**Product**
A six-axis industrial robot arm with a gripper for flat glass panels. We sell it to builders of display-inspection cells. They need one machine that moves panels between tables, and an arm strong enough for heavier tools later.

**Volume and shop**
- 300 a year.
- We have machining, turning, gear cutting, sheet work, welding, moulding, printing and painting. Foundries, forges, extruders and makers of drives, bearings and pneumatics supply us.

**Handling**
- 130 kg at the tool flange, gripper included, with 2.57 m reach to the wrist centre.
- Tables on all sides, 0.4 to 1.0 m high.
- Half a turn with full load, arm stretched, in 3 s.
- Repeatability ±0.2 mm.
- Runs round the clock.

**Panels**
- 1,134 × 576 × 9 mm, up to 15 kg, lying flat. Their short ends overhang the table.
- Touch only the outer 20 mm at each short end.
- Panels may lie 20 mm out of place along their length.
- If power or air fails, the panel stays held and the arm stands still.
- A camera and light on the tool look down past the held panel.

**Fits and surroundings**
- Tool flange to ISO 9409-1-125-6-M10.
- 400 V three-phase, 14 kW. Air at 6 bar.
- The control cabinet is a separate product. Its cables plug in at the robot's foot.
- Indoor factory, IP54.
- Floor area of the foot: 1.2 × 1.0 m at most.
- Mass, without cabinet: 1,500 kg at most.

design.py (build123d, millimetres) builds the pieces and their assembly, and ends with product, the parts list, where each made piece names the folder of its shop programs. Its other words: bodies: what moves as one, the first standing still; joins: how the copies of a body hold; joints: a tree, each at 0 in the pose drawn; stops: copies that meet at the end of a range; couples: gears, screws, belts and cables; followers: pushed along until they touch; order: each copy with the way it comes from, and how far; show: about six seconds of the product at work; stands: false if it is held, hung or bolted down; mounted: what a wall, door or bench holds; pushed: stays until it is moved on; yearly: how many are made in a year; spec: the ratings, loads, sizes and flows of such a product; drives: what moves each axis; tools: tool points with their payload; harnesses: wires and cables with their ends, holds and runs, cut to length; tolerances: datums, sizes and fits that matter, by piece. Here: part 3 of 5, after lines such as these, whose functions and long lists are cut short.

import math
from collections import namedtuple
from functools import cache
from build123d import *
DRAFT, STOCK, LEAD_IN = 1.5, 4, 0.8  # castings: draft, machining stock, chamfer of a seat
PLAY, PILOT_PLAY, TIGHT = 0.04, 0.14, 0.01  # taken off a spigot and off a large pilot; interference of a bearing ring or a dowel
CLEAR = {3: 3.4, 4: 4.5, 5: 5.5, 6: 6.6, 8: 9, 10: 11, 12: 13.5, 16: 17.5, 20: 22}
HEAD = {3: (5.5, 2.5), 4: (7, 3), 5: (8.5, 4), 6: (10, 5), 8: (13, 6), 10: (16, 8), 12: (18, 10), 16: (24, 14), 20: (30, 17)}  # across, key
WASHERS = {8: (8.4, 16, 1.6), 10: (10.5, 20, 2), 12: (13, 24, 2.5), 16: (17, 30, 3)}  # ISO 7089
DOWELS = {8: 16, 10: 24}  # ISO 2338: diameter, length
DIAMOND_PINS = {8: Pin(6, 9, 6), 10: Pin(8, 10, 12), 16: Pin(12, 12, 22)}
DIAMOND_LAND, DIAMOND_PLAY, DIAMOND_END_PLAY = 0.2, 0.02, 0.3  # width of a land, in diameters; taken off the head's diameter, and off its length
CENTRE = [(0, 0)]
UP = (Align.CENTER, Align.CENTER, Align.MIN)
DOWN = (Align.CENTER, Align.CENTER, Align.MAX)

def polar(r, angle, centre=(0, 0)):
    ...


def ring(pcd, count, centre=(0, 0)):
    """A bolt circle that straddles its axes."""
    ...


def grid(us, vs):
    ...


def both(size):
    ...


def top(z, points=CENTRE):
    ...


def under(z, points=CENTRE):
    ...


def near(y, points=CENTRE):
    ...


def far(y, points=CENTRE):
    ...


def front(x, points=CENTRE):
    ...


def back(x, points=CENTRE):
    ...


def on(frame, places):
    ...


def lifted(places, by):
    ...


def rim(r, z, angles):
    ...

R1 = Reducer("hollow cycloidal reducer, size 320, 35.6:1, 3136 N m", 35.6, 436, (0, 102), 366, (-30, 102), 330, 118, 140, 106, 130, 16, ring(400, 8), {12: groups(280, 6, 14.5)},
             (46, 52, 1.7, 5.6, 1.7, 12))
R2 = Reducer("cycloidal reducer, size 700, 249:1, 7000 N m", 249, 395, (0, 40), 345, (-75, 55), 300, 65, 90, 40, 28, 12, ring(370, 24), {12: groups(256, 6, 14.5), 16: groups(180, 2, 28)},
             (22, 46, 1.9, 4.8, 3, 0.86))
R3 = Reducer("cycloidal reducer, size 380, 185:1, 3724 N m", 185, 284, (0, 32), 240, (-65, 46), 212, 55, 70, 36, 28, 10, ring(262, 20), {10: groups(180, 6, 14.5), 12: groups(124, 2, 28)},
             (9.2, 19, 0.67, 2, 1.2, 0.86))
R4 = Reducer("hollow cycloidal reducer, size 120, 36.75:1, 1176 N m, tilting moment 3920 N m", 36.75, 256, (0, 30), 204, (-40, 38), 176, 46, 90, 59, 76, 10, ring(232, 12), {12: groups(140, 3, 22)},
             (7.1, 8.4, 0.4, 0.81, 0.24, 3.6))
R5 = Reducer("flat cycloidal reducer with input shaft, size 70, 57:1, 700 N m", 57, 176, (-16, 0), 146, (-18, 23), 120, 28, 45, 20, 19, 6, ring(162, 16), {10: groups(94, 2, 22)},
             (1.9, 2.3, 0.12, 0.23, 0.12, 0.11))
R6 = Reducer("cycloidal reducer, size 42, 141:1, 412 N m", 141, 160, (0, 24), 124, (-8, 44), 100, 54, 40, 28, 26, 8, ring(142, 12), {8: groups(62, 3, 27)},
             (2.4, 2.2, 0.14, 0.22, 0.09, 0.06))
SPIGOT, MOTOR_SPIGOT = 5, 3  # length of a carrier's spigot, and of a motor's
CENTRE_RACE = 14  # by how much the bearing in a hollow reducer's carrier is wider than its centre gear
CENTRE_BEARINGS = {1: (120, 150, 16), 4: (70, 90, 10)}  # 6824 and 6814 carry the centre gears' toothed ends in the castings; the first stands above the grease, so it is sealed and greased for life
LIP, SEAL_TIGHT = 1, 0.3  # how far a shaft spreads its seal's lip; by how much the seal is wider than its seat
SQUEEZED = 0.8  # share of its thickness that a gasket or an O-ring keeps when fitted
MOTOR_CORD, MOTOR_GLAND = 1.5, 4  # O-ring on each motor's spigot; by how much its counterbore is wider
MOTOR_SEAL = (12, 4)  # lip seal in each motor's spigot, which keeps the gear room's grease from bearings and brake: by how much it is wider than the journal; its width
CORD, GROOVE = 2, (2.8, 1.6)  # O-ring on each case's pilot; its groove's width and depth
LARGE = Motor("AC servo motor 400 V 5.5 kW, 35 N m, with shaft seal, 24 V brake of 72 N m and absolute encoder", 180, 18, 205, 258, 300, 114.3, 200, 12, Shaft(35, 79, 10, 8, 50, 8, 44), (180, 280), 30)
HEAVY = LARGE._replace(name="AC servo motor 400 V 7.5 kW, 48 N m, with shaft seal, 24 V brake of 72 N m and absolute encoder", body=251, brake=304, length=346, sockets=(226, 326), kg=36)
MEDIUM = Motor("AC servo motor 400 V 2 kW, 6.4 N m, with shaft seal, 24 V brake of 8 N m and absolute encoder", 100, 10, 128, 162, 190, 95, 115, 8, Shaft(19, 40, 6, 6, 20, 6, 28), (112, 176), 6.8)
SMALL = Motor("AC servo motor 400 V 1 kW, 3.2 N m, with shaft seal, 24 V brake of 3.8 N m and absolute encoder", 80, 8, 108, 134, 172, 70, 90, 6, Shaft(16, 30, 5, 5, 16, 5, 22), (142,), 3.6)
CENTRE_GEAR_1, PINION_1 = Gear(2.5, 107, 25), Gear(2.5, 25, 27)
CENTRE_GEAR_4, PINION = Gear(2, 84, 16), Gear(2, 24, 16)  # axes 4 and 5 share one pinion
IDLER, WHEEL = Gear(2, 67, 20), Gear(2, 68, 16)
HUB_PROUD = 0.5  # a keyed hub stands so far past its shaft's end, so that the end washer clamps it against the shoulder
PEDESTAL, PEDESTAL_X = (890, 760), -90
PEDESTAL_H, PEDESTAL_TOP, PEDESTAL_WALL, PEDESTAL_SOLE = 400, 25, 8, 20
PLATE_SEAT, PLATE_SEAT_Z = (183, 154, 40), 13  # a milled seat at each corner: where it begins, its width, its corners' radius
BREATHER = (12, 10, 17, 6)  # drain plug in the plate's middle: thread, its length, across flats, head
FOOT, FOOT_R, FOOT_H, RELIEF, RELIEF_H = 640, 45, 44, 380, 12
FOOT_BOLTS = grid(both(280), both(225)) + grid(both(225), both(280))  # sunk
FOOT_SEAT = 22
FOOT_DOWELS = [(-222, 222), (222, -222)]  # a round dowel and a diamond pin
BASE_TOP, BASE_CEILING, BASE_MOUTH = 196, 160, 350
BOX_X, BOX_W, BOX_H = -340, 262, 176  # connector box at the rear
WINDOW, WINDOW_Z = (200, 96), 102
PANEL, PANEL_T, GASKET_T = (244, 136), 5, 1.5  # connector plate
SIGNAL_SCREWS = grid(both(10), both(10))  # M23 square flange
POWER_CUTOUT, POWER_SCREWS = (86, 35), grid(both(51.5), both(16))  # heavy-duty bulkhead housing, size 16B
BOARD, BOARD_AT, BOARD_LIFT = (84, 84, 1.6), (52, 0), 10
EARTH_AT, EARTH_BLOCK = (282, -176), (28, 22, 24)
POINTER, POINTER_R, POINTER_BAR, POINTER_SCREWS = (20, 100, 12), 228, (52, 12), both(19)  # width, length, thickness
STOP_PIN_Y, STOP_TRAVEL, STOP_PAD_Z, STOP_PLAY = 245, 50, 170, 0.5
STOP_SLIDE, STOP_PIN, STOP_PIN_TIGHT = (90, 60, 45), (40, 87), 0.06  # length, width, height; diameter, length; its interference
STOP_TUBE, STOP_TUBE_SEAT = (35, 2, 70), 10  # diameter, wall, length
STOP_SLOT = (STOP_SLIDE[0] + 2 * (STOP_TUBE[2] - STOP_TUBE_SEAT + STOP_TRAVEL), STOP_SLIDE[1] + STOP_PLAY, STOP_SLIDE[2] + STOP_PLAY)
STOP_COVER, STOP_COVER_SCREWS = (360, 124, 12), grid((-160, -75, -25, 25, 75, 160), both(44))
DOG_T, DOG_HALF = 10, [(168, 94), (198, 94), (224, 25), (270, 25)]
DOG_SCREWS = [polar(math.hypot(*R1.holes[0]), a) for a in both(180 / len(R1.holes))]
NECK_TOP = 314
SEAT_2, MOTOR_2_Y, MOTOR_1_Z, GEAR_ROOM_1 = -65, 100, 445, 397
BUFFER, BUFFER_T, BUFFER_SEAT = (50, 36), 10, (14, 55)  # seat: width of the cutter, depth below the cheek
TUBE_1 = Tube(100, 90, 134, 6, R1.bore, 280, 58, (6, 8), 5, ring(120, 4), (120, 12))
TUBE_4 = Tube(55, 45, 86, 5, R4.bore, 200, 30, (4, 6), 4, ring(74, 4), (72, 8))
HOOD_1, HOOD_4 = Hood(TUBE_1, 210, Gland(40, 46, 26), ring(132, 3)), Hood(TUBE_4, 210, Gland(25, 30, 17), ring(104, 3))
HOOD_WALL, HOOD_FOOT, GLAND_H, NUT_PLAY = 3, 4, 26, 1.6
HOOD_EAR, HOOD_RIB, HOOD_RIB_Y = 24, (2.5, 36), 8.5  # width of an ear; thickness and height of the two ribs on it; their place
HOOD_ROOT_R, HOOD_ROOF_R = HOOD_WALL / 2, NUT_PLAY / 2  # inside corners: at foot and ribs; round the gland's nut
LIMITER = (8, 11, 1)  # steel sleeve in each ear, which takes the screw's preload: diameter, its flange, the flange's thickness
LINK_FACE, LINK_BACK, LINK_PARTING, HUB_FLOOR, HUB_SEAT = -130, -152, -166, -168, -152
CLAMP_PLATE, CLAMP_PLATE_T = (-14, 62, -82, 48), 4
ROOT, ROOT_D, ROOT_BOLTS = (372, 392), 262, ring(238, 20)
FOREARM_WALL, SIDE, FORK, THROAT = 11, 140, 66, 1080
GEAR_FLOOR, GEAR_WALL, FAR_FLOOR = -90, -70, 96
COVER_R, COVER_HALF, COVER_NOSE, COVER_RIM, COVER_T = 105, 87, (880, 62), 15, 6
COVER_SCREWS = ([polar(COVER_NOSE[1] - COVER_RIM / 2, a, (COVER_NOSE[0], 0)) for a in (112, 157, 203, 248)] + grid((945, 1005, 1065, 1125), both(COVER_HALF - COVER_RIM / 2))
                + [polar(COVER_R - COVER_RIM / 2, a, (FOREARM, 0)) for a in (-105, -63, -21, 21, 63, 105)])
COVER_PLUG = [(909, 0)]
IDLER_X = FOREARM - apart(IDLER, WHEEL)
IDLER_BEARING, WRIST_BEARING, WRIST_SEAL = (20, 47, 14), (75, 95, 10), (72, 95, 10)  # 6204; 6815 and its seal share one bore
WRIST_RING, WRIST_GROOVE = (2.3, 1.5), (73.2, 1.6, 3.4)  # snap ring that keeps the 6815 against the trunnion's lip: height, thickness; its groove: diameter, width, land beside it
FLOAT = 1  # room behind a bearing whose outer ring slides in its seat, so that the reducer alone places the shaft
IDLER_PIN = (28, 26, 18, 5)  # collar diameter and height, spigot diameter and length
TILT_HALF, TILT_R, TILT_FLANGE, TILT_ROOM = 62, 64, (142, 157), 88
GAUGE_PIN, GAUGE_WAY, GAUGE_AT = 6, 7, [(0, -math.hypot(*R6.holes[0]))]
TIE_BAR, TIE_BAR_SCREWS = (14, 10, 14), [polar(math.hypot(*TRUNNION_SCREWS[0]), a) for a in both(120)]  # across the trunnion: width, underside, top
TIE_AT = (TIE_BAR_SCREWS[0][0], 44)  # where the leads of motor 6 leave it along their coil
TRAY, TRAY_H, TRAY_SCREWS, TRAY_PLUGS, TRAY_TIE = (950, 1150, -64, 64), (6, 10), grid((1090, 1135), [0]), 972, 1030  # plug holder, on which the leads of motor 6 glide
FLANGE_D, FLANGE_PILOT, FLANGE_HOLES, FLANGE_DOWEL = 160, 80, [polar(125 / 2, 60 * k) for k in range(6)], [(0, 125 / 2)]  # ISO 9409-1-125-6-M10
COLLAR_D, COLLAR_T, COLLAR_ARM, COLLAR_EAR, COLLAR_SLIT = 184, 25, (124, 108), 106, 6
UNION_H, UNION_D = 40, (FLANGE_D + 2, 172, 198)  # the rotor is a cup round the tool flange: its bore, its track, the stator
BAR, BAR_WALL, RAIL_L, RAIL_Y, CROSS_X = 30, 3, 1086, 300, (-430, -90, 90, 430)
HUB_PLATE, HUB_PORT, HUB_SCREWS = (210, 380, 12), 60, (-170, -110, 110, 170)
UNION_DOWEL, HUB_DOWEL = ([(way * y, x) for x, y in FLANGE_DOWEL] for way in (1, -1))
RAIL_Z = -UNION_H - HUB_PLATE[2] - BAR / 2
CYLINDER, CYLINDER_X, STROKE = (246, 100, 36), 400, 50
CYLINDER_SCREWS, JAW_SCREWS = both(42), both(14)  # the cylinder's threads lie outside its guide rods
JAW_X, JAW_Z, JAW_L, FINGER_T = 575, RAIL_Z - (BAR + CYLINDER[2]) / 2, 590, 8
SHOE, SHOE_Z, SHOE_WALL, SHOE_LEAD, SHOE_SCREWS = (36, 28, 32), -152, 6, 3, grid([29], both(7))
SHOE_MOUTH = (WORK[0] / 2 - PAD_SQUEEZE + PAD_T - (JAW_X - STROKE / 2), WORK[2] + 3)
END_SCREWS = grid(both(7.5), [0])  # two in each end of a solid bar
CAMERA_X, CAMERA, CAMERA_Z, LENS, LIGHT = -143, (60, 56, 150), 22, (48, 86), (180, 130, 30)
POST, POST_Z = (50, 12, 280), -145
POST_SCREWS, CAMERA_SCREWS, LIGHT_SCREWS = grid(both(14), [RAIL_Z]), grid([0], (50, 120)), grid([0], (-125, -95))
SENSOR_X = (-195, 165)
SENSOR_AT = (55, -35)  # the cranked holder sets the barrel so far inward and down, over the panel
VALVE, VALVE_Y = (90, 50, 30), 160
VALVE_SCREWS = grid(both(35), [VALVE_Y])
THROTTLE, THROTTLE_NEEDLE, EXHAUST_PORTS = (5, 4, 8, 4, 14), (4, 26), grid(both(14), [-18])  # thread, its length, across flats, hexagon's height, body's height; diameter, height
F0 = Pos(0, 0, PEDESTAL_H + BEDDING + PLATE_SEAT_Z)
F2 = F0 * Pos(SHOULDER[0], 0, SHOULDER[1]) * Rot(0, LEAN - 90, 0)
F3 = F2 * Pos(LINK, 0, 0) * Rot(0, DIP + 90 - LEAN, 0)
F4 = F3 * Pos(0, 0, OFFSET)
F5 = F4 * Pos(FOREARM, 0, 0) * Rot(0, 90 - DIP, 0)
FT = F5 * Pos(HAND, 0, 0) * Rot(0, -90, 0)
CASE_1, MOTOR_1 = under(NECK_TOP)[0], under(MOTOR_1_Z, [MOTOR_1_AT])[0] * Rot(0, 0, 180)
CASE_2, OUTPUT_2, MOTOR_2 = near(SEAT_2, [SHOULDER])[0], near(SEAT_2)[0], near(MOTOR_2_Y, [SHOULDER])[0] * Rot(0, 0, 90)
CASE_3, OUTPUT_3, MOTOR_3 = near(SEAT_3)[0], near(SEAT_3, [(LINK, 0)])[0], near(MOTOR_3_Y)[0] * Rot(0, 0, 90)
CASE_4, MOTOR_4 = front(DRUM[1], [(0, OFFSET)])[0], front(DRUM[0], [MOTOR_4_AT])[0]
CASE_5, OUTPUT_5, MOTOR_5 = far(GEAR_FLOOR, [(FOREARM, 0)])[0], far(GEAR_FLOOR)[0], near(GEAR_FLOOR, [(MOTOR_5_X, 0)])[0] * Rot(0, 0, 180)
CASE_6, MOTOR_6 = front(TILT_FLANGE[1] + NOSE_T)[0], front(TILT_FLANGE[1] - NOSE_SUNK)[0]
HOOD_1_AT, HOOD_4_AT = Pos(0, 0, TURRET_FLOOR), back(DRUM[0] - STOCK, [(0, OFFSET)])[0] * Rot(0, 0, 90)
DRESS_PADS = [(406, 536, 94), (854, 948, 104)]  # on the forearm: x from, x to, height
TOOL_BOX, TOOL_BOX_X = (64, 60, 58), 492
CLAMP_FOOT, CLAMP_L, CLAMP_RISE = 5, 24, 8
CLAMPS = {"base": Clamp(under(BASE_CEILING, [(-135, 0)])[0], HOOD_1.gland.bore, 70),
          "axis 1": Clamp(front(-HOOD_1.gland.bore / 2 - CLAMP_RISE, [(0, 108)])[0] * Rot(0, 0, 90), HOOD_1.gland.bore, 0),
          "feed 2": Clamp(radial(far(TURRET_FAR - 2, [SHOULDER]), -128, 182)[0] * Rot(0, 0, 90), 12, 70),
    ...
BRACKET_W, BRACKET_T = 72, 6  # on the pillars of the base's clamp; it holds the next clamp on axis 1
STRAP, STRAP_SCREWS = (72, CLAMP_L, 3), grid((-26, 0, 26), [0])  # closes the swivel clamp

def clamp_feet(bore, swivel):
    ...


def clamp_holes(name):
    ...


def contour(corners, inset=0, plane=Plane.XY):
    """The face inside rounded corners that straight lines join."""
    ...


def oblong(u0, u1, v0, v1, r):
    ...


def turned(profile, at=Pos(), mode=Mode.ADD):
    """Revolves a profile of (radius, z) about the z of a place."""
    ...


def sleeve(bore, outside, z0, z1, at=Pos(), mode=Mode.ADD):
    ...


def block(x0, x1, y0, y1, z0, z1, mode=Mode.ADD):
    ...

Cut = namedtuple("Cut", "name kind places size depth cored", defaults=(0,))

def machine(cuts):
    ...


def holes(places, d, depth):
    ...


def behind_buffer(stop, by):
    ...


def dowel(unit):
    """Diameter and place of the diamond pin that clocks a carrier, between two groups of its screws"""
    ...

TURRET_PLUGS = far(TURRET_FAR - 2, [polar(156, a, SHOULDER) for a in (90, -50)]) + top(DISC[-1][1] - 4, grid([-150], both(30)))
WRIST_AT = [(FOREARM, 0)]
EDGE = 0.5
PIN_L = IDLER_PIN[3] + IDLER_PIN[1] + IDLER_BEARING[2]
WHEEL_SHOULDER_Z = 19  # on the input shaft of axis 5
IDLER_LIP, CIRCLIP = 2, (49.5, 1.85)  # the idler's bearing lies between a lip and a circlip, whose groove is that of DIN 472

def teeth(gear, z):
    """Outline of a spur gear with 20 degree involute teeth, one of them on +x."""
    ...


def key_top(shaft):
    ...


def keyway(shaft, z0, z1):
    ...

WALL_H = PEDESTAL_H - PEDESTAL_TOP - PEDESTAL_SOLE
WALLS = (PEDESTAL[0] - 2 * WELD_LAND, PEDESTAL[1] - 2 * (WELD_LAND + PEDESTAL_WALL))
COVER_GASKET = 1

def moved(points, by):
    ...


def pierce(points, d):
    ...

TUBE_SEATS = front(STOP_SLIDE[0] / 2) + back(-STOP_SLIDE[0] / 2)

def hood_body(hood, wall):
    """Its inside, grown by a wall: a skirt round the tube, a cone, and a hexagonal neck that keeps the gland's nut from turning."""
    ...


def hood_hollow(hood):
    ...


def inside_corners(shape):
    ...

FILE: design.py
def moulded_hood(hood):
    skirt, reach, (rib, high) = hood.tube.od / 2 + 4 + HOOD_WALL, math.hypot(*hood.ears[0]), HOOD_RIB
    with BuildPart() as ear:
        with BuildSketch(Pos(reach - 15, 0)):
            SlotCenterToCenter(30, HOOD_EAR)
        extrude(amount=HOOD_FOOT, taper=DRAFT)
    with BuildPart() as ribs:
        for y in both(HOOD_RIB_Y):
            for z, tip, thick in ((HOOD_FOOT, reach + 2, rib), (high, skirt - 2, rib - 0.7)):
                with BuildSketch(Pos(skirt - 8, y, z)):
                    Rectangle(tip - skirt + 8, thick, align=(Align.MIN, Align.CENTER))
            loft(ruled=True)
    with BuildPart() as shell:
        with BuildSketch():
            Circle(skirt + 4)
        extrude(amount=HOOD_FOOT, taper=DRAFT)
        with PolarLocations(0, len(hood.ears), 180):
            add([ear.part, ribs.part])
        add(hood_body(hood, HOOD_WALL))
        fillet(inside_corners(shell.part), HOOD_ROOT_R)
        add(hood_hollow(hood), mode=Mode.SUBTRACT)
        holes(top(HOOD_FOOT, hood.ears), LIMITER[0], HOOD_FOOT)
    return shell.part


def make_axis_1_hood():
    return moulded_hood(HOOD_1)


def make_axis_4_hood():
    return moulded_hood(HOOD_4)


# ---------------------------------------------------------------- pieces sintered from nylon powder
def tie_slots(points, height):
    with Locations(*points):
        Box(6, 3, height, align=UP, mode=Mode.SUBTRACT)


def make_tie_bar():
    (width, low, high), (x, y) = TIE_BAR, TIE_BAR_SCREWS[1]
    with BuildPart() as bar:
        with BuildSketch(Pos(x, (TIE_AT[1] + 4 - y) / 2)):
            SlotCenterToCenter(TIE_AT[1] + 4 + y, width, rotation=90)
        extrude(amount=high)
        fillet(bar.edges().group_by(Axis.Z)[-1], 1)
        for start, stop in ((width / 2 - y, y - width / 2), (y + width / 2, 2 * TIE_AT[1])):
            block(x - width, x + width, start, stop, 0, low, Mode.SUBTRACT)
        tie_slots(moved(grid([0], both(6)), TIE_AT), high)
        machine([Cut("screws", "countersink", top(high, TIE_BAR_SCREWS), 5, high)])
    return bar.part


def make_plug_holder():
    low, high = TRAY_H
    with BuildPart() as holder:
        extrude(contour(oblong(*TRAY, 12)), high)
        fillet(holder.edges().group_by(Axis.Z)[-1], 2)
        block(TRAY[0], THROAT - 12, *TRAY[2:], 0, low, Mode.SUBTRACT)  # over motor 5
        tie_slots(grid([TRAY_PLUGS], (-28, 0, 28)) + grid([TRAY_TIE], both(6)), high)
        machine([Cut("screws", "countersink", top(high, TRAY_SCREWS), 6, high)])
    return holder.part


def make_finger_shoe():
    (length, height, width), (deep, gap) = SHOE, SHOE_MOUTH
    with BuildPart() as shoe:
        block(0, length, -height / 2, height / 2, 0, width)
        fillet(shoe.edges().filter_by(Axis.Z).group_by(Axis.X)[-1], 3)
        block(0, deep, -gap / 2, gap / 2, SHOE_WALL, width, Mode.SUBTRACT)
        chamfer([e for e in shoe.edges().group_by(Axis.X)[0] if abs(e.center().Y) < gap / 2 + 1 and e.center().Z > 1], SHOE_LEAD)
        holes(top(width, SHOE_SCREWS), CLEAR[5], width)
    return shoe.part


# ---------------------------------------------------------------- bought reducers
DRAIN_AT = rim(R1.od / 2, R1.case[1] - 16, [-90])  # the lowest place of the grease room of axis 1

DRAIN = [Cut("drain plug", "tap", DRAIN_AT, 8, 12), Cut("drain", "drill", DRAIN_AT, 6, 46)]


def stages(unit):
    """Along z: where the rear flange, the discs and the front flange begin; and the section of the main bearings."""
    length = unit.out_z - unit.case[0]
    rear = unit.case[0] + round(0.16 * length)
    discs = rear + round(0.17 * length)
    return rear, discs, discs + 2 * round(0.11 * length), (unit.pilot - unit.out_d) / 4


def cranks(unit):
    """Places and diameter of the three crankshafts."""
    return [polar((unit.out_d + unit.sun) / 4, 60 + 120 * k) for k in range(3)], round((unit.out_d - unit.sun) / 6)


def posts(unit, room, z):
    """The carrier's three posts, with room round them."""
    r = (unit.out_d + unit.sun) / 4
    with BuildSketch(Plane.XY.offset(z)) as section:
        with PolarLocations(r, 3):
            RectangleRounded(0.36 * (unit.out_d - unit.sun) + 2 * room, 0.9 * r + 2 * room, 0.15 * r)
    return section.sketch


def make_reducer_case(unit):
    rear, discs, ahead, race = stages(unit)
    with BuildPart() as case:
        sleeve(unit.out_d + 2 * race, unit.pilot - (PLAY if unit is R5 else PILOT_PLAY), *unit.case)
        sleeve(unit.out_d + 2 * race, unit.od, *unit.flange)
        sleeve(unit.out_d + 4, unit.pilot - 1, discs, ahead)  # pin ring
        sleeve(unit.pilot - 2 * GROOVE[1], unit.pilot, groove_z(unit) - GROOVE[0] / 2, groove_z(unit) + GROOVE[0] / 2, mode=Mode.SUBTRACT)
        holes(top(unit.flange[1], unit.holes), CLEAR[unit.screw], unit.flange[1] - unit.flange[0])
        machine(DRAIN if unit is R1 else [])
        if unit is R6:
            holes(top(unit.flange[1], GAUGE_AT), GAUGE_WAY, unit.flange[1])
    return case.part


def groove_z(unit):
    return 4 if unit is R5 else -4


def make_reducer_carrier(unit):
    rear, discs, ahead, race = stages(unit)
    (places, crank_d), (dowel_d, dowel_at) = cranks(unit), dowel(unit)
    with BuildPart() as carrier:
        sleeve(unit.sun + CENTRE_RACE if unit in (R1, R4) else unit.bore, unit.out_d, rear, discs)
        extrude(posts(unit, 0, discs), ahead - discs)
        sleeve(0, unit.out_d, ahead, unit.out_z)
        sleeve(0, unit.spigot - PLAY, ahead, unit.out_z + SPIGOT)
        for z in (rear + 2, ahead):
            sleeve(unit.out_d - race / 2 - 0.1, unit.od, z - 0.05, z + discs - rear - 1.95, mode=Mode.SUBTRACT)
        holes(top(ahead + 4, places), crank_d, ahead + 4 - rear)
        if unit in (R1, R4):
            holes(top(unit.out_z + SPIGOT), unit.bore, unit.out_z + SPIGOT - ahead)
        if unit is R5:
            holes(top(unit.out_z, unit.out_holes[10]), CLEAR[10], unit.out_z - rear)
        holes(top(unit.out_z, dowel_at), dowel_d, DIAMOND_PINS[dowel_d].hole)
        machine(carrier_threads(unit))
    return carrier.part


def carrier_threads(unit):
    threads = [Cut("output", "tap", top(unit.out_z, points), m, 2 * m) for m, points in unit.out_holes.items() if unit is not R5]
    return threads + [Cut("tube", "tap", top(unit.out_z + SPIGOT, tube.holes), tube.screw, 12) for hollow, tube in ((R1, TUBE_1), (R4, TUBE_4)) if unit is hollow]


def make_ring(bore, outside, width):
    with BuildPart() as part:
        sleeve(bore, outside, 0, width)
    return part.part


def make_main_bearing(unit):
    rear, discs, _, race = stages(unit)
    return make_ring(unit.out_d - race / 2, unit.out_d + 2 * race, discs - rear - 2)


def make_output_seal(unit):
    return make_ring(unit.out_d - 2 * LIP, unit.out_d + 2 * stages(unit)[3], 6)


def make_cycloid_disc(unit):
    _, discs, ahead, _ = stages(unit)
    places, crank_d = cranks(unit)
    with BuildPart() as disc:
        with BuildSketch():
            Circle(unit.out_d / 2 + 1.5)
            pierce(CENTRE, max(unit.bore + 2, unit.sun + 5))
            pierce(places, crank_d)
            add(posts(unit, 2, 0), mode=Mode.SUBTRACT)
        extrude(amount=(ahead - discs) / 2 - 0.5)
    return disc.part


def make_crankshaft(unit):
    rear, _, ahead, _ = stages(unit)
    with BuildPart() as crank:
        sleeve(0, (unit.out_d - unit.sun) / 2 - 1, unit.case[0] + 1, rear - 1)  # first-stage gear
        sleeve(0, cranks(unit)[1], rear - 1, ahead + 4)
    return crank.part


def make_centre_gear(unit, gear, z, bearing, wall):
    """Its teeth begin at z; behind them a journal goes into the bearing in the casting's wall."""
    rear, discs, _, _ = stages(unit)
    with BuildPart() as part:
        extrude(teeth(gear, z), gear.width, dir=(0, 0, 1))
        sleeve(0, unit.sun, z, discs + 3)
        sleeve(0, unit.sun + 4, rear - 0.9, rear - 0.1)
        sleeve(0, unit.sun + 4, discs + 0.1, discs + 3)
        sleeve(0, bearing[0] + 5, wall, z)
        turned([(0, wall - bearing[2]), (bearing[0] / 2 - EDGE, wall - bearing[2]), ((bearing[0] + TIGHT) / 2, wall - bearing[2] + EDGE), ((bearing[0] + TIGHT) / 2, wall), (0, wall)])
        Hole(unit.bore / 2)
    return part.part


def make_carrier_bearing(unit):
    rear, discs, _, _ = stages(unit)
    return make_ring(unit.sun + 0.06, unit.sun + CENTRE_RACE, discs - rear)


INPUT_SLEEVE, INPUT_L, SHOULDER_Z = (52, 86), 110, 6


def make_input_gear(unit, shaft):
    """Keyed on the motor's shaft, in the motor's coordinates."""
    bore_end = shaft.length if shaft is LARGE.shaft else shaft.length + HUB_PROUD
    with BuildPart() as part:
        if shaft is LARGE.shaft:
            sleeve(CLEAR[shaft.screw], INPUT_SLEEVE[0], SHOULDER_Z, INPUT_SLEEVE[1])
        sleeve(CLEAR[shaft.screw], unit.sun, SHOULDER_Z, INPUT_L if shaft is LARGE.shaft else bore_end)
        holes(top(bore_end), shaft.d, bore_end)
        keyway(shaft, 0, bore_end)
    return part.part


def key_at(shaft):
    return Plane((key_top(shaft) - shaft.key_h, 0, shaft.length - 1 - shaft.key_l / 2), (0, 0, 1), (1, 0, 0)).location


def make_key(shaft):
    with BuildPart() as key:
        with BuildSketch():
            SlotOverall(shaft.key_l, shaft.key_w)
        extrude(amount=shaft.key_h)
    return key.part


def shaft_thread(shaft):
    return [Cut("end thread", "tap", top(shaft.length), shaft.screw, 2.5 * shaft.screw)]


def shaft_end(shaft):
    add(key_at(shaft) * make_key(shaft), mode=Mode.SUBTRACT)
    machine(shaft_thread(shaft))


def make_input_shaft():
    """Of the axis 5 reducer; it ends like the shaft of a medium motor."""
    with BuildPart() as part:
        sleeve(0, MEDIUM.shaft.d, -stages(R5)[2] + 0.1, MEDIUM.shaft.length)
        sleeve(0, R5.bore - 0.1, -stages(R5)[1], -stages(R5)[0])
        sleeve(0, R5.sun + 4, -stages(R5)[2] + 0.1, -stages(R5)[1] - 0.1)
        sleeve(0, 24, -R5.case[0] - 0.5, WHEEL_SHOULDER_Z)
        shaft_end(MEDIUM.shaft)
    return part.part


# ---------------------------------------------------------------- bought motors
def motor_inside(motor):
    """Journal, bearing and rotor diameters, stator diameter, and the thickness of the end shields."""
    return motor.shaft.d + 5, round(0.45 * motor.side), round(0.5 * motor.side), round(0.85 * motor.side), motor.flange + 4


def motor_section(motor, z):
    with BuildSketch(Plane.XY.offset(z)) as section:
        Rectangle(motor.side, motor.side)
        across = motor.pcd - HEAD[motor.screw][0] - 4
        Rectangle(across, across, rotation=45, mode=Mode.INTERSECT)
        fillet(section.vertices(), 0.08 * motor.side)
    return section.sketch


def motor_sockets(motor):
    """Mouths of the power and encoder sockets; the small motor has one outlet for its leads, sunk below its side."""
    return front(motor.side / 2 + {MEDIUM: 8, SMALL: -12}.get(motor, 18), [(0, -z) for z in motor.sockets])


def socket(motor, k):
    with Locations(motor_sockets(motor)[k]):
        Box(0.2 * motor.side, 0.18 * motor.side, 0.3 * motor.side, align=DOWN)


def make_motor_housing(motor):
    journal, bearing, _, stator, shield = motor_inside(motor)
    with BuildPart() as housing:
        with BuildSketch():
            Rectangle(motor.side, motor.side)
            Circle(motor.pcd / 2 + 1.2 * motor.screw, mode=Mode.INTERSECT)
        extrude(amount=-motor.flange)
        extrude(motor_section(motor, 0), -motor.body)
        sleeve(0, motor.spigot - PLAY, 0, MOTOR_SPIGOT)
        if motor is not SMALL:
            socket(motor, 0)
        holes(top(0, ring(motor.pcd, 4)), CLEAR[motor.screw], motor.flange)
        holes(top(-shield), stator, motor.body - 2 * shield)
        holes(top(-2), bearing, motor.body - 4)
        holes(top(MOTOR_SPIGOT), journal + 0.2, motor.body + MOTOR_SPIGOT)
        holes(top(MOTOR_SPIGOT), journal + MOTOR_SEAL[0], MOTOR_SEAL[1])
    return housing.part


def make_motor_seal(motor):
    journal = motor_inside(motor)[0]
    return make_ring(journal - 2 * LIP, journal + MOTOR_SEAL[0], MOTOR_SEAL[1])


def make_stator(motor):
    _, _, rotor, stator, shield = motor_inside(motor)
    return make_ring(rotor + 2, stator, motor.body - 2 * shield - 8)


def make_motor_bearing(motor):
    journal, bearing, _, _, shield = motor_inside(motor)
    return make_ring(journal + 0.06, bearing, shield - 2)


def make_rotor(motor):
    journal, _, core, _, shield = motor_inside(motor)
    with BuildPart() as rotor:
        sleeve(0, motor.shaft.d, 0, motor.shaft.length)
        sleeve(0, journal, -motor.brake - 12, SHOULDER_Z)
        sleeve(0, journal + 6, shield + 0.1 - motor.body, -shield - 0.1)
        sleeve(0, core, shield + 10 - motor.body, -shield - 10)  # magnets
        sleeve(0, 0.7 * motor.side, -motor.body - 8, -motor.body - 3)  # brake disc
        sleeve(0, 0.45 * motor.side, -motor.brake - 12, -motor.brake - 10)  # code disc
        shaft_end(motor.shaft)
    return rotor.part


def make_brake(motor):
    with BuildPart() as brake:
        extrude(motor_section(motor, -motor.body), motor.body - motor.brake)
        chamfer(brake.edges().group_by(Axis.Z)[0], 3)
        holes(top(-motor.body), 0.7 * motor.side + 4, 8.3)
        holes(top(-motor.body), motor_inside(motor)[0] + 2, motor.brake - motor.body)
    return brake.part


def make_encoder(motor):
    with BuildPart() as encoder:
        sleeve(0, 0.66 * motor.side, -motor.length, -motor.brake)
        fillet(encoder.edges().group_by(Axis.Z)[0], 3)
        socket(motor, -1)
        holes(top(-motor.brake), 0.5 * motor.side, 14)
    return encoder.part


# ---------------------------------------------------------------- fasteners and fittings
@cache
def make_cap_screw(m, length):
    with BuildPart() as screw:
        Cylinder(m / 2, length, align=DOWN)
        Cylinder(HEAD[m][0] / 2, m, align=UP)
        hexagon_socket(HEAD[m][1], m, 0.55 * m)
    return screw.part


def hexagon_socket(across, z, depth):
    with BuildSketch(Plane.XY.offset(z)) as hexagon:
        RegularPolygon(across / 2, 6, major_radius=False)
    extrude(hexagon.sketch, -depth, mode=Mode.SUBTRACT)


def sunk_head(m):
    """Diameter and height of an ISO 10642 head."""
    return 2.24 * m, 0.62 * m


@cache
def make_sunk_screw(m, length):
    across, height = sunk_head(m)
    with BuildPart() as screw:
        turned([(0, -length), (m / 2, -length), (m / 2, -height), (across / 2, 0), (0, 0)])
        hexagon_socket(round(0.65 * m), 0, 0.4 * m)
    return screw.part


@cache
def make_button_screw(m, length):
    with BuildPart() as screw:
        turned([(0, -length), (m / 2, -length), (m / 2, 0), (0.875 * m, 0), (0.875 * m, 0.1 * m), (0.7 * m, 0.38 * m), (0.42 * m, 0.55 * m), (0, 0.55 * m)])
        hexagon_socket(round(0.6 * m), 0.55 * m, 0.3 * m)
    return screw.part


def make_pin(d, length):
    with BuildPart() as pin:
        Cylinder((d + TIGHT) / 2, length, align=UP)  # m6
        chamfer(pin.edges().filter_by(GeomType.CIRCLE), d / 10)
    return pin.part


def make_diamond_pin(d):
    """The shank, n6, lies under the shoulder at z = 0; the head, f7, is relieved along x."""
    size, land = DIAMOND_PINS[d], DIAMOND_LAND * d / 2
    shank, r, head, lead = (size.shank + TIGHT) / 2, (d - DIAMOND_PLAY) / 2, size.hole - DIAMOND_END_PLAY, d / 10
    with BuildPart() as pin:
        turned([(0, -size.length), (shank - lead, -size.length), (shank, lead - size.length), (shank, 0), (r, 0), (r, head - lead), (r - lead, head), (0, head)])
        tip = math.sqrt(r ** 2 - land ** 2) + land / math.tan(math.radians(30))
        waist = tip * math.tan(math.radians(30))
        with BuildSketch():
            Circle(d)
            Polygon((waist, 0), (0, tip), (-waist, 0), (0, -tip), align=None, mode=Mode.SUBTRACT)
        extrude(amount=head, mode=Mode.SUBTRACT)
    return pin.part


def make_nut(m, across, height, collar=0):
    with BuildPart() as nut:
        with BuildSketch():
            RegularPolygon(across / 2, 6, major_radius=False)
            pierce(CENTRE, m)
        extrude(amount=height)
        if collar:
            sleeve(m, across - 1, height, height + collar)
    return nut.part


def make_o_ring(bore, cord):
    with BuildPart() as o_ring:
        Torus((bore + cord) / 2, cord / 2)
    return o_ring.part


def make_bearing_ring(sizes, inner):
    """The row of balls is drawn with the outer ring, and runs in the inner ring's groove"""
    bore, outside, width = sizes
    shoulder, pitch, ball = bore + 0.3 * (outside - bore), (bore + outside) / 4, 0.14 * (outside - bore)
    with BuildPart() as race:
        sleeve(*((bore, shoulder) if inner else (shoulder + 0.1, outside)), 0, width)
        with Locations(*top(width / 2)):
            Torus(pitch, ball + 0.05 * inner, mode=Mode.SUBTRACT if inner else Mode.ADD)
    return race.part


def make_shaft_seal(shaft, seat, width):
    return make_ring(shaft - 2 * LIP, seat + SEAL_TIGHT, width)


def clamp_eye(bore, swivel):
    """The middle of a clamp's ring, with z along the cable."""
    eye = front(0, [(0, bore / 2 + CLAMP_RISE)])[0]
    return Pos(0, 0, 16) * Rot(0, 0, swivel[1]) * Rot(0, swivel[0], 0) * eye if swivel else eye


STRAP_AT = clamp_eye(*CLAMPS["dress end"][1::2]) * far(CLAMPS["dress end"].bore / 2 + 17)[0]
STRAP_THREADS = [Cut("strap", "tap", on(STRAP_AT, top(0, STRAP_SCREWS)), 6, 11)]


def make_clamp(bore, swivel=None):
    eye, feet = clamp_eye(bore, swivel), clamp_feet(bore, swivel)
    with BuildPart() as clamp:
        Box(CLAMP_L, math.dist(*feet) + 16, CLAMP_FOOT, align=UP)
        Box(CLAMP_L, 0.7 * bore, eye.position.Z, align=UP)
        sleeve(0, bore + 12, -CLAMP_L / 2, CLAMP_L / 2, eye)
        if swivel:
            with Locations(STRAP_AT):
                Box(*STRAP[:2], bore, align=DOWN)
            machine(STRAP_THREADS)
        sleeve(0, bore, -bore, bore, eye, Mode.SUBTRACT)
        holes(top(CLAMP_FOOT, feet), CLEAR[6], CLAMP_FOOT)
    return clamp.part


def make_clamp_strap():
    with BuildPart() as strap:
        Box(*STRAP, align=UP)
        holes(top(STRAP[2], STRAP_SCREWS), CLEAR[6], STRAP[2])
    return strap.part


def make_gland(gland):
    with BuildPart() as body:
        with BuildSketch():
            RegularPolygon(gland.across / 2, 6, major_radius=False)
        extrude(amount=GLAND_H - 6)
        sleeve(gland.m, 2 * gland.across, 6, 9, mode=Mode.SUBTRACT)  # between body and cap nut
        sleeve(0, gland.m, -11, GLAND_H)
        Hole(gland.bore / 2)
    return body.part


def make_limiter():
    d, flange, thick = LIMITER
    with BuildPart() as limiter:
        sleeve(CLEAR[5], d + 0.08, 0, HOOD_FOOT)  # over its knurl
        sleeve(CLEAR[5], flange, HOOD_FOOT, HOOD_FOOT + thick)
    return limiter.part


def make_breather():
    m, length, across, head = BREATHER
    with BuildPart() as plug:
        with BuildSketch():
            RegularPolygon(across / 2, 6, major_radius=False)
        extrude(amount=head)
        Cylinder(m / 2, length, align=DOWN)
        holes(under(-length), m / 2, length + head - 2)  # up to its sintered disc
    return plug.part


def make_earth_stud():
    with BuildPart() as stud:
        Cylinder(3, 16, align=UP)
    return stud.part


def make_taper_plug(m):
    with BuildPart() as plug:
        Cylinder(m / 2, m, align=DOWN)
        hexagon_socket(m / 2, 0, m / 2)
    return plug.part


def make_circlip():
    with BuildPart() as clip:
        sleeve(CIRCLIP[0] - 8, CIRCLIP[0], 0, CIRCLIP[1] - 0.1)
        block(0, CIRCLIP[0], -5, 5, 0, CIRCLIP[1], Mode.SUBTRACT)
    return clip.part


def make_wrist_snap_ring():
    """It has no lugs, so that it bears on the thin inner ring alone."""
    bore, (height, thickness) = WRIST_GROOVE[0], WRIST_RING
    with BuildPart() as clip:
        sleeve(bore, bore + 2 * height, 0, thickness)
        block(0, bore, -2, 2, 0, thickness, Mode.SUBTRACT)
    return clip.part


def make_earth_block():
    with BuildPart() as terminal:
        Box(*EARTH_BLOCK, align=UP)
        holes(top(EARTH_BLOCK[2]), CLEAR[8], EARTH_BLOCK[2])
        holes(top(EARTH_BLOCK[2]), 15, 8)
    return terminal.part


def make_power_socket():
    with BuildPart() as housing:
        with BuildSketch():
            RectangleRounded(113, 43, 4)
            pierce(POWER_SCREWS, CLEAR[4])
        extrude(amount=4)
        with BuildSketch(Plane.XY.offset(-10)):
            RectangleRounded(POWER_CUTOUT[0] - 1, POWER_CUTOUT[1] - 1, 3)
        extrude(amount=39)
        block(-39, 39, -14, 14, 14, 29, Mode.SUBTRACT)
    return housing.part


def make_signal_socket():
    with BuildPart() as housing:
        with BuildSketch():
            RectangleRounded(27, 27, 3)
            pierce(SIGNAL_SCREWS, CLEAR[3])
        extrude(amount=3)
        sleeve(0, 19.5, -10, 6)
        sleeve(19, 22.5, 3, 20)
    return housing.part


def make_air_bulkhead():
    with BuildPart() as fitting:
        sleeve(6, 12, -16, 0)
        sleeve(6, 17, 0, 14)
    return fitting.part


def make_tool_box():
    with BuildPart() as box:
        Box(*TOOL_BOX, align=UP)
        fillet(box.edges().filter_by(Axis.Z), 5)
        Box(24, TOOL_BOX[1] + 36, CLAMP_FOOT, align=UP)
        holes(top(CLAMP_FOOT, grid([0], both(TOOL_BOX[1] / 2 + 10))), CLEAR[6], CLAMP_FOOT)
    return box.part


# ---------------------------------------------------------------- bought units of the gripper
UNION_RING, UNION_BOX, UNION_INLET = (-34, 32), (80, 180, -14), -146  # the stator's ends; its brush box: width, reach, top


def make_union_rotor():
    cup, track, stator = UNION_D
    with BuildPart() as rotor:
        sleeve(0, track + 6, -UNION_H, 0)
        sleeve(cup, track + 6, 0, UNION_RING[1] + 4)
        sleeve(track, stator, UNION_RING[0] - 0.1, UNION_RING[1] + 0.1, mode=Mode.SUBTRACT)
        sleeve(0, FLANGE_PILOT - PLAY, 0, SPIGOT)
        sleeve(HUB_PORT - 6, HUB_PORT - PLAY, -UNION_H - SPIGOT, -UNION_H)
        holes(top(0, [(y, x) for x, y in FLANGE_HOLES]), CLEAR[10], UNION_H)
        holes(top(0, UNION_DOWEL), DIAMOND_PINS[10].shank, DIAMOND_PINS[10].length + 2)
        holes(under(-UNION_H, HUB_DOWEL), 10 + PLAY, DIAMOND_PINS[10].hole)
    return rotor.part


def make_union_stator():
    with BuildPart() as stator:
        sleeve(0, UNION_D[2], *UNION_RING)
        block(-UNION_BOX[0] / 2, UNION_BOX[0] / 2, -UNION_BOX[1], 0, UNION_RING[0] + 5, UNION_BOX[2])
        block(-UNION_BOX[0] / 2, UNION_BOX[0] / 2, -COLLAR_EAR - 8, 0, *UNION_RING)
        block(-12, 12, 0, COLLAR_EAR + 11, UNION_RING[1] - 8, UNION_RING[1])
        Hole(UNION_D[1] / 2 + 0.05)
        holes(top(UNION_RING[1], [(0, COLLAR_EAR)]), CLEAR[6], 8)
    return stator.part


CYLINDER_THREADS = [Cut("mounting", "tap", top(CYLINDER[2] / 2, grid([CROSS_X[3] - CYLINDER_X], CYLINDER_SCREWS)), 8, 18)]
YOKE_X, YOKE_T = JAW_X - BAR / 2 - CYLINDER_X, 12
YOKE_THREADS = [Cut("jaw", "tap", front(YOKE_X, grid(JAW_SCREWS, [0])), 6, YOKE_T)]
PISTON_X, GUIDES, GUIDE_L = 40, grid(both(26), [0]), 210  # guide rods: how far they are in the body at half stroke


def make_cylinder_body():
    with BuildPart() as body:
        Box(*CYLINDER)
        chamfer(body.edges().filter_by(Axis.X), 2)
        sleeve(0, 18, 0, CYLINDER[2] / 2 + 10, Pos(-10, 0))  # cap of the end lock
        holes(front(CYLINDER[0] / 2, GUIDES), 16.1, GUIDE_L + STROKE / 2 + 4)
        holes(front(CYLINDER[0] / 2), 12.1, 80)
        holes(front(PISTON_X + 10 + STROKE / 2), 25.1, STROKE + 10)
        machine(CYLINDER_THREADS)
    return body.part


def make_cylinder_yoke():
    with BuildPart() as yoke:
        block(YOKE_X - YOKE_T, YOKE_X, -CYLINDER[1] / 2, CYLINDER[1] / 2, -BAR / 2, BAR / 2)
        for at in front(0, GUIDES):
            sleeve(0, 16, CYLINDER[0] / 2 - GUIDE_L, YOKE_X - YOKE_T, at)
        sleeve(0, 12, PISTON_X, YOKE_X - YOKE_T, front(0)[0])
        sleeve(0, 25, PISTON_X, PISTON_X + 10, front(0)[0])
        machine(YOKE_THREADS)
    return yoke.part


CAMERA_THREADS = [Cut("mounting", "tap", far(0, CAMERA_SCREWS), 5, 10)]
LIGHT_THREADS = [Cut("mounting", "tap", far(0, LIGHT_SCREWS), 5, 10)]
SENSOR_THREADS = [Cut("mounting", "tap", top(0, grid([0], both(6))), 5, 12)]
VALVE_THREADS = [Cut("exhaust ports", "tap", far(VALVE[1] / 2, EXHAUST_PORTS), THROTTLE[0], 6)]
OPTICAL_AXIS = Pos(0, -CAMERA[1] / 2)


def make_camera():
    with BuildPart() as camera:
        block(-CAMERA[0] / 2, CAMERA[0] / 2, -CAMERA[1], 0, CAMERA_Z, CAMERA_Z + CAMERA[2])
        fillet(camera.edges().filter_by(Axis.Z), 4)
        sleeve(0, LENS[0], CAMERA_Z - LENS[1], CAMERA_Z, OPTICAL_AXIS)
        for z in (20, 55):  # focus and iris rings
            sleeve(0, LENS[0] + 4, CAMERA_Z - z - 14, CAMERA_Z - z, OPTICAL_AXIS)
        sleeve(0, 10, 0, 8, front(CAMERA[0] / 2, [(-CAMERA[1] / 2, CAMERA_Z + 50)])[0])  # lock screw of the back focus
        machine(CAMERA_THREADS)
    return camera.part


def make_dome_light():
    with BuildPart() as light:
        turned([(LIGHT[0] / 2 - 6, -LIGHT[2]), (LIGHT[0] / 2, -LIGHT[2]), (LIGHT[0] / 2, -10), (LIGHT[1] / 2, 0), (16, 0), (16, -8), (LIGHT[1] / 2, -8)], OPTICAL_AXIS * Pos(0, 0, POST_Z))
        block(-25, 25, -CAMERA[1], 0, POST_Z, CAMERA_Z - LENS[1] - 2)
        holes(on(OPTICAL_AXIS, top(0)), 26, -POST_Z)
        machine(LIGHT_THREADS)
    return light.part


def make_panel_sensor():
    with BuildPart() as sensor:
        (y, z), barrel = SENSOR_AT, front(0, [SENSOR_AT])[0]
        block(-8, 8, -12, y, -17, 0)
        block(-8, 8, y - 13, y + 13, z - 13, 0)
        sleeve(0, 14, -22, 48, barrel)
        for x in (-13, 8):  # lock nuts
            add(barrel * Pos(0, 0, x) * make_nut(14, 22, 5))
        sleeve(0, 9, 0, 8, under(z, [(40, y)])[0])  # the lens looks down on the panel
        machine(SENSOR_THREADS)
    return sensor.part


def make_valve():
    with BuildPart() as valve:
        Box(*VALVE, align=DOWN)
        chamfer(valve.edges().filter_by(Axis.Z), 3)
        holes(top(0, moved(VALVE_SCREWS, (0, -VALVE_Y))), CLEAR[5], VALVE[2])
        machine(VALVE_THREADS)
    return valve.part


def make_exhaust_throttle():
    (m, length, across, hexagon, body), (needle, height) = THROTTLE, THROTTLE_NEEDLE
    with BuildPart() as throttle:
        with BuildSketch(Plane.XY, Plane.XY.offset(body)):  # hexagon and lock nut
            RegularPolygon(across / 2, 6, major_radius=False)
        extrude(amount=hexagon)
        Cylinder((across - 1) / 2, body, align=UP)  # sintered silencer
        Cylinder(needle / 2, height, align=UP)
        Cylinder(m / 2, length, align=DOWN)
    return throttle.part


# ---------------------------------------------------------------- where each copy lies, in the order of assembly
PLACES, BODIES, SCREWS, PRESSED = {}, {"ground": []}, {}, []
REDUCERS = dict(enumerate((R1, R2, R3, R4, R5, R6), 1))
MOTOR_SIZES = {HEAVY: "Heavy", LARGE: "Large", MEDIUM: "Medium", SMALL: "Small"}
SHAFT_SIZES = {size.shaft: word for size, word in MOTOR_SIZES.items()}  # the heavy motor has the large one's shaft and spigot
DOWEL_NAMES = {8: "Wrist dowel", 10: "Flange dowel"}
# For each axis: its motor, the motor's place and the reducer's place
DRIVES = {1: (LARGE, F0 * MOTOR_1, F0 * CASE_1), 2: (HEAVY, F0 * MOTOR_2, F0 * CASE_2), 3: (LARGE, F3 * MOTOR_3, F3 * CASE_3),
          4: (MEDIUM, F3 * MOTOR_4, F3 * CASE_4), 5: (MEDIUM, F4 * MOTOR_5, F4 * CASE_5), 6: (SMALL, F5 * MOTOR_6, F5 * CASE_6)}
LINKS = ["ground", "turret", "link arm", "elbow", "forearm", "wrist", "tool"]
CLAMPED_TO = {"base": ("ground", F0), "axis 1": ("ground", F0), "feed 2": ("turret", F0), "tab": ("turret", F0), "shoulder": ("link arm", F2), "link": ("link arm", F2), "elbow": ("elbow", F3), "bay": ("elbow", F3),
              "forearm": ("forearm", F4), "dress root": ("forearm", F4), "dress middle": ("forearm", F4), "dress end": ("wrist", F5)}
NAMED = {}  # copies that joints, drives and harnesses refer to
WASHER_T = 2.5


def point(at, x=0, y=0, z=0):
    return [round(v, 3) for v in (at * Pos(x, y, z)).position]


def way(at, x=0, y=0, z=0):
    return [round(v, 6) for v in ((at * Pos(x, y, z)).position - at.position).normalized()]


def fit(piece, body, places, known_as=None):
    """Lists copies of a piece on a body; gives their names."""
    names = [f"{piece}-{len(PLACES.get(piece, [])) + k + 1}" for k in range(len(places))]
    PLACES.setdefault(piece, []).extend(places)
    BODIES.setdefault(body, []).extend(names)
    NAMED[known_as] = names[0]
    return names


def step(names, coming, travel):
    return {"put": names, "from": coming, "travel": travel}


def put(piece, body, places, travel=60, coming=(0, 0, 1), known_as=None):
    """A step that brings copies in; coming is in their own coordinates."""
    return step(fit(piece, body, places, known_as), way(places[0], *coming), travel)


def group(name, steps, coming, travel):
    return [{"group": name, "steps": steps}, step([f"@{name}"], coming, travel)]


def screws(m, length, body, places, over=0, kind="Cap", room=5):
    SCREWS[f"{kind} screw M{m}x{length}"] = f"{ {'Cap': 'ISO4762', 'Sunk': 'ISO10642', 'Button': 'ISO7380'}[kind]} M{m}x{length}"
    return put(f"{kind} screw M{m}x{length}", body, lifted(places, over), length + room)


def plugs(body, places):
    return [put("Grease plug", body, [at], 20) for at in places]


def dowel_in(copy, body, d, places):
    """A dowel, pressed half its length into a face."""
    fitted = put(DOWEL_NAMES[d], body, lifted(places, -DOWELS[d] / 2), 30)
    PRESSED.append([*fitted["put"], copy, "press"])
    return fitted


def diamond_pin(copy, body, d, face, at, other=(0, 0)):
    """Pressed into a face as far as its shoulder, and turned so that its relief points to the other fit."""
    fitted = put(f"Diamond pin {d}", body, [face * Pos(*at) * Rot(0, 0, math.degrees(math.atan2(at[1] - other[1], at[0] - other[0])))], 30)
    PRESSED.append([*fitted["put"], copy, "press"])
    return fitted


def carrier_pin(copy, body, unit, output):
    """It is pressed into the bare link on the bench, so that no press force passes the reducer, whose carrier slides over its head."""
    d, (at,) = dowel(unit)
    return diamond_pin(copy, body, d, output * under(unit.out_z)[0], (at[0], -at[1]))


def reducer(n, case_body, output_body, output, coming, travel, inner=(), more=()):
    """A whole reducer with its O-ring; output is the place of its carrier."""
    unit, case = REDUCERS[n], DRIVES[n][2]
    rear, discs, ahead, _ = stages(unit)
    parts = [*fit(f"Axis {n} reducer case", case_body, [case]), *fit(f"Axis {n} main bearing", case_body, on(case, top(rear + 2) + top(ahead))),
             *fit(f"Axis {n} output seal", case_body, on(case, top(unit.case[1] - 6))), *fit(f"Axis {n} carrier", output_body, [output]),
             *fit(f"Axis {n} cycloid disc", output_body, on(output, top(discs + 0.25) + top((discs + ahead) / 2 + 0.25))),
             *fit(f"Axis {n} crankshaft", output_body, on(output, top(0, cranks(unit)[0]))), *inner]
    o_ring = put(f"Axis {n} O-ring", case_body, on(case, top(groove_z(unit))), 130, (0, 0, groove_z(unit)))
    return group(f"reducer {n}", [{"put": parts}, o_ring, *more], way(case, z=coming), travel)


def hollow_reducer(n, case_body, output_body, tube, wall):
    """The tube's seal, then the reducer with the bearing pressed on its centre gear; wall is the end of the gear room."""
    case, width, gear = DRIVES[n][2], CENTRE_BEARINGS[n][2], f"centre gear {n}"
    inner = fit(f"Axis {n} centre gear", gear, [case]) + fit(f"Axis {n} carrier bearing", output_body, on(case, top(stages(REDUCERS[n])[0])))
    return [put(f"Axis {n} tube seal", case_body, lifted([wall], -width - FLOAT - tube.seal[1]), 140),
            *reducer(n, case_body, output_body, case, 1, 130, inner, [bearing(f"Axis {n} gear bearing", gear, case_body, wall * under(0)[0])])]


def hood(n, sizes, body, at):
    m, roof = sizes.gland.m, at * Pos(0, 0, sizes.length)
    shell, limiters = put(f"Axis {n} hood", body, [at]), put("Compression limiter", body, on(at, top(0, sizes.ears)), 40)
    PRESSED.extend([limiter, *shell["put"], "press"] for limiter in limiters["put"])
    steps = [shell, limiters, put(f"Gland nut M{m}", body, on(roof, under(-HOOD_WALL)), sizes.length), put(f"Gland M{m}", body, [roof], 20)]
    return [*group(f"hood {n}", steps, way(at, z=1), 30), screws(5, 16, body, on(at, top(HOOD_FOOT, sizes.ears)), LIMITER[2])]


def on_shaft(gear, size, body, at, start, screw, end=None, known_as=None):
    """Gear, end washer and screw on a shaft."""
    shaft = size.shaft
    seat = on(at, top(end or shaft.length + HUB_PROUD))
    washer = [] if end else [put(f"{SHAFT_SIZES[shaft]} end washer", body, seat, 20)]
    return [put(gear, body, on(at, top(start)), 120, known_as=known_as), *washer, screws(shaft.screw, screw, body, seat, WASHER_T * len(washer))]


def key(size, body, at):
    return put(f"{SHAFT_SIZES[size.shaft]} key", body, [at * key_at(size.shaft)], 10)


def motor(n):
    """A motor with its shaft seal, its brake, its encoder, its O-ring and its key."""
    size, at, _ = DRIVES[n]
    name, body, shield = MOTOR_SIZES[size], LINKS[max(n - 1, 1) + (n == 3)], motor_inside(size)[4]
    parts = [*fit(f"{name} motor housing", body, [at], f"motor {n}"), *fit(f"{name} stator", body, on(at, top(shield + 4 - size.body))),
             *fit(f"{name} motor bearing", body, on(at, top(-shield) + top(2 - size.body))), *fit(f"{name} brake", body, [at]),
             *fit(f"{name} motor seal", body, on(at, top(MOTOR_SPIGOT - MOTOR_SEAL[1]))),
             *fit(f"{name} encoder", body, [at], f"encoder {n}"), *fit(f"{name} rotor", f"rotor {n}", [rotor_at(n)], f"rotor {n}")]
    return [{"put": parts}, put(f"{SHAFT_SIZES[size.shaft]} motor O-ring", body, on(at, top(SQUEEZED * MOTOR_CORD / 2)), 90), key(size, f"rotor {n}", rotor_at(n))]


def meshed(at, gear, mate_at, mate):
    """The place of a gear, turned until its teeth lie in the gaps of its mate."""
    bearing = lambda here, there: math.degrees(math.atan2(*list((here.inverse() * there).position)[1::-1]))
    same = round(at.z_axis.direction.dot(mate_at.z_axis.direction))
    return at * Rot(0, 0, bearing(at, mate_at) + (180 + same * bearing(mate_at, at) * mate.teeth) / gear.teeth)


WHEEL_AT = F4 * near(GEAR_FLOOR, WRIST_AT)[0]
PIN_AT = F4 * near(GEAR_FLOOR + IDLER_PIN[3], [(IDLER_X, 0)])[0]
IDLER_AT = meshed(PIN_AT * Pos(0, 0, PIN_L - IDLER_BEARING[2] - IDLER_LIP), IDLER, WHEEL_AT, WHEEL)


def rotor_at(n):
    mates = {1: (PINION_1, DRIVES[1][2], CENTRE_GEAR_1), 4: (PINION, DRIVES[4][2], CENTRE_GEAR_4), 5: (PINION, IDLER_AT, IDLER)}
    return meshed(DRIVES[n][1], *mates[n]) if n in mates else DRIVES[n][1]


def motor_screws(n, body, length):
    size, at, _ = DRIVES[n]
    return screws(size.screw, length, body, on(at, under(-size.flange, ring(size.pcd, 4))))


def case_screws(n, body, length):
    unit = REDUCERS[n]
    return screws(unit.screw, length, body, on(DRIVES[n][2], under(unit.flange[0], unit.holes) if unit is R5 else top(unit.flange[1], unit.holes)))


def hub_screws(unit, at):
    """Hardened washers keep the heads from sinking into the aluminium."""
    steps = []
    for m, points in unit.out_holes.items():
        seats = on(F2 * at, top(unit.out_z + LINK_FACE - HUB_SEAT, points))
        steps += [put(f"Washer M{m}", "link arm", seats, 30), screws(m, {10: 40, 12: 40, 16: 50}[m], "link arm", seats, WASHERS[m][2])]
    return steps

UNDER_CLAMP = {"shoulder": ("Clamp plate", CLAMP_PLATE_T), "base": ("Clamp bracket", BRACKET_T)}
CLAMP_SCREWS = (16, 35, 85, 90)  # M6; a clamp takes the shortest that goes 9 into its thread


def clamp_height(name):
    return CLAMPS[name].pillar + (UNDER_CLAMP[name][1] if name in UNDER_CLAMP else 0)


def clamp(name):
    (body, frame), (seat, bore, pillar, swivel), high = CLAMPED_TO[name], CLAMPS[name], clamp_height(name)
    feet = on(frame, clamp_holes(name))
    pillars = [put(f"Spacer {pillar}", body, feet, 30)] if pillar else []
    plate = [put(UNDER_CLAMP[name][0], body, [frame * seat * Pos(0, 0, pillar)], 30)] if high > pillar else []
    return [*pillars, *plate, put("Swivel clamp" if swivel else f"Cable clamp {bore}", body, [frame * seat * Pos(0, 0, high)], 30, known_as=name),
            screws(6, min(length for length in CLAMP_SCREWS if length >= high + CLAMP_FOOT + 9), body, feet, high + CLAMP_FOOT, room=90 if swivel else 5)]


def buffers(body, stops):
    """The same pad lies along the radius on axis 2 and across it on axis 3."""
    steps = []
    for stop in stops:
        seat = behind_buffer(stop, BUFFER_T) * Pos(0, 0, -3 - (sum(BUFFER) - stop.length) / 2) * Rot(90 * stop.way, 0, 0)
        steps.append(put("Buffer pad", body, [{"turret": F0, "elbow": F3}[body] * seat * Rot(0, 0, 90 * BUFFER.index(stop.length))], 20))
    return steps


def bearing(name, inner_body, outer_body, at):
    return step(fit(f"{name} inner ring", inner_body, [at]) + fit(f"{name} outer ring", outer_body, [at]), way(at, z=1), 60)


def cover(at):
    """Gasket, cover, its screws and its plug, on one side of the forearm."""
    face = at * Pos(0, 0, SQUEEZED * COVER_GASKET)
    return [put("Cover gasket", "forearm", [at]), put("Forearm cover", "forearm", [face]), screws(5, 16, "forearm", on(face, top(COVER_T, COVER_SCREWS)), kind="Sunk"),
            put("Cover plug", "forearm", on(face, top(COVER_T, COVER_PLUG)), 20)]


def jaw(body, turn):
    """One end of the gripper: cylinder, jaw bar and two fingers with their shoes."""
    frame = FT * Rot(0, 0, turn)
    cylinder, bar = frame * Pos(CYLINDER_X, 0, JAW_Z), frame * Pos(JAW_X, 0, JAW_Z)
    steps = [step(fit("Cylinder body", "tool", [cylinder]) + fit("Cylinder yoke", body, [cylinder]), [0, 0, -1], 40),
             screws(8, 45, "tool", on(cylinder, CYLINDER_THREADS[0].places), BAR), put("Jaw bar", body, [bar * Rot(0, 0, 90)], coming=(0, -1, 0)),
             screws(6, 40, body, on(cylinder, YOKE_THREADS[0].places), BAR)]
    for y, face, out in ((-JAW_L / 2, near, 1), (JAW_L / 2 + FINGER_T, far, -1)):
        steps += [put("Finger", body, on(bar, near(y)), coming=(0, 0, out)), screws(6, 20, body, on(bar, face(-out * (JAW_L / 2 + FINGER_T), END_SCREWS)))]
    for shoe in on(bar, far(-JAW_L / 2, [(0, SHOE_Z)]) + near(JAW_L / 2, [(0, SHOE_Z)])):
        steps += [put("Finger shoe", body, [shoe], 20), screws(5, 40, body, on(shoe, top(SHOE[2], SHOE_SCREWS))),
                  put("Shoe pad", body, [shoe * back(SHOE_MOUTH[0], [(0, (SHOE[2] + SHOE_WALL) / 2)])[0] * Rot(0, 0, 90)], 30)]
    return steps


PEDESTAL_AT = Pos(PEDESTAL_X, 0, 0)
WALL_Z = PEDESTAL_SOLE + WALL_H / 2
PANEL_AT = F0 * back(BOX_X - SQUEEZED * GASKET_T, [(0, WINDOW_Z)])[0]
BOARD_PLACE = PANEL_AT * under(-BOARD_LIFT, [BOARD_AT])[0]
TUBE_1_AT, TUBE_4_AT = F0 * CASE_1 * under(R1.out_z + SPIGOT + TUBE_1.thick)[0], F3 * CASE_4 * under(R4.out_z + SPIGOT + TUBE_4.thick)[0]
STOP_AT, DOG_AT = F0 * Pos(0, STOP_PIN_Y, STOP_PAD_Z), F0 * CASE_1 * Pos(0, 0, R1.flange[1]) * Rot(0, 0, 90)
SLIDE_AT = STOP_AT * Pos(0, 0, -STOP_SLOT[2] / 2)
PLATE_AT, POINTER_AT = F0 * Pos(0, 0, -PLATE_SEAT_Z), F0 * front(POINTER_R - POINTER[2] / 2, [(0, NECK_TOP)])[0]
STRAP_PLACE = F5 * CLAMPS["dress end"].seat * STRAP_AT
ADAPTER_AT, TRUNNION_AT = F3 * CASE_4 * Pos(0, 0, R4.out_z), F5 * far(TILT_HALF - SPIGOT)[0]
FLANGE_AT, HUB_AT = F5 * CASE_6 * Pos(0, 0, R6.out_z), FT * Pos(0, 0, -UNION_H - HUB_PLATE[2])
POST_FRAME = FT * Pos(CAMERA_X, -RAIL_Y - (BAR + POST[1]) / 2, 0)
CAMERA_AT = POST_FRAME * Pos(0, -POST[1] / 2, 0)
SENSORS_AT = on(FT, top(RAIL_Z - BAR / 2, grid(SENSOR_X, [-RAIL_Y])))
TOOL_BOX_AT, VALVE_AT = F4 * Pos(TOOL_BOX_X, 0, DRESS_PADS[0][2]), HUB_AT * Pos(0, VALVE_Y, 0)
ROOT_SEATS = [on(F4, front(ROOT[1], ROOT_BOLTS[k:k + 5])) for k in range(0, len(ROOT_BOLTS), 5)]
ABOVE = [0, 0, 1]

ORDER = [
    # pedestal, fillet-welded from outside
    put("Pedestal sole", "ground", [PEDESTAL_AT]),
    put("Pedestal side", "ground", [PEDESTAL_AT * Rot(0, 0, a) * near(-WALLS[1] / 2, [(0, WALL_Z)])[0] for a in (0, 180)], coming=(0, 1, 0)),
    put("Pedestal end", "ground", [PEDESTAL_AT * Rot(0, 0, a) * near(PEDESTAL_WALL - WALLS[0] / 2, [(0, WALL_Z)])[0] for a in (90, 270)], WALL_H + 10, (0, 1, 0)),
    put("Pedestal top", "ground", on(PEDESTAL_AT, top(PEDESTAL_H - PEDESTAL_TOP))),
    # the plate is laid into the wet bedding, and held against a flat setting frame until that has set
    {"put": fit("Plate bedding", "ground", top(PEDESTAL_H)), "in_place": "poured"},
    *group("plate", [put("Mounting plate", "ground", [PLATE_AT]), put("Foot dowel", "ground", on(PLATE_AT, top(0, FOOT_DOWELS[:1]))),
                     diamond_pin("Mounting plate-1", "ground", 16, F0, *FOOT_DOWELS[::-1]), put("Breather drain", "ground", on(PLATE_AT, under(0)), 20)], ABOVE, 60),
    put("Foot seal", "ground", [F0]),
    # axis 1 is built upside down: the reducer's case turns with the turret, its carrier stands on the base
    *group("column", [
        put("Turret", "turret", [F0]),
        *hollow_reducer(1, "turret", "ground", TUBE_1, F0 * under(GEAR_ROOM_1)[0]),
        screws(R1.screw, 130, "turret", on(DOG_AT, top(0, R1.holes[1:-1]))),
        put("Taper plug", "turret", lifted(on(F0 * CASE_1, DRAIN_AT), -0.5), 15),
        put("Stop dog", "turret", [DOG_AT]),
        screws(R1.screw, 140, "turret", on(DOG_AT, top(DOG_T, DOG_SCREWS))),
        put("Zero pointer", "turret", [POINTER_AT]),
        screws(5, 20, "turret", on(F0, under(NECK_TOP, grid([POINTER_R], POINTER_SCREWS))), POINTER_BAR[1]),
        put("Axis 1 tube", "ground", [TUBE_1_AT], TUBE_1.length + 10, (0, 0, -1)),
        screws(TUBE_1.screw, 16, "ground", on(TUBE_1_AT, under(0, TUBE_1.holes))),
        *group("base", [
            put("Base", "ground", [F0]),
            carrier_pin("Base-1", "ground", R1, F0 * CASE_1),
            *group("stop", [put("Stop slide", "stop pin", [SLIDE_AT]), put("Stop pin", "stop pin", lifted([SLIDE_AT], -STOP_SLIDE[2] / 2)),
                            *[put("Stop buffer", "stop pin", lifted([SLIDE_AT * at], -STOP_TUBE_SEAT), 20) for at in TUBE_SEATS]], ABOVE, 70),
            put("Stop cover", "ground", [STOP_AT]),
            screws(12, 30, "ground", on(STOP_AT, top(STOP_COVER[2], STOP_COVER_SCREWS)), kind="Sunk")], [0, 0, -1], 60),
        screws(12, 55, "ground", on(F0 * CASE_1, top(NECK_TOP - BASE_CEILING, R1.out_holes[12]))),
        *clamp("base"),
        *clamp("axis 1")], ABOVE, 60),
    screws(20, 60, "ground", on(F0, top(FOOT_SEAT, FOOT_BOLTS))),
    put("Earth block", "ground", on(F0, top(FOOT_H - 2, [EARTH_AT]))),
    screws(8, 30, "ground", on(F0, top(FOOT_H - 2, [EARTH_AT])), EARTH_BLOCK[2] - 8),
    *hood(1, HOOD_1, "turret", F0 * HOOD_1_AT),
    *group("motor 1", motor(1) + on_shaft("Axis 1 pinion", LARGE, "rotor 1", rotor_at(1), SHOULDER_Z, 20), ABOVE, 110),
    motor_screws(1, "turret", 40),
    # axis 2
    *reducer(2, "turret", "link arm", F2 * OUTPUT_2, 1, 150),
    case_screws(2, "turret", 60),
    *group("motor 2", motor(2) + on_shaft("Axis 2 input gear", HEAVY, "rotor 2", rotor_at(2), 0, 45, INPUT_L), [0, 1, 0], 130),
    motor_screws(2, "turret", 40),
    *plugs("turret", on(F0, TURRET_PLUGS)),
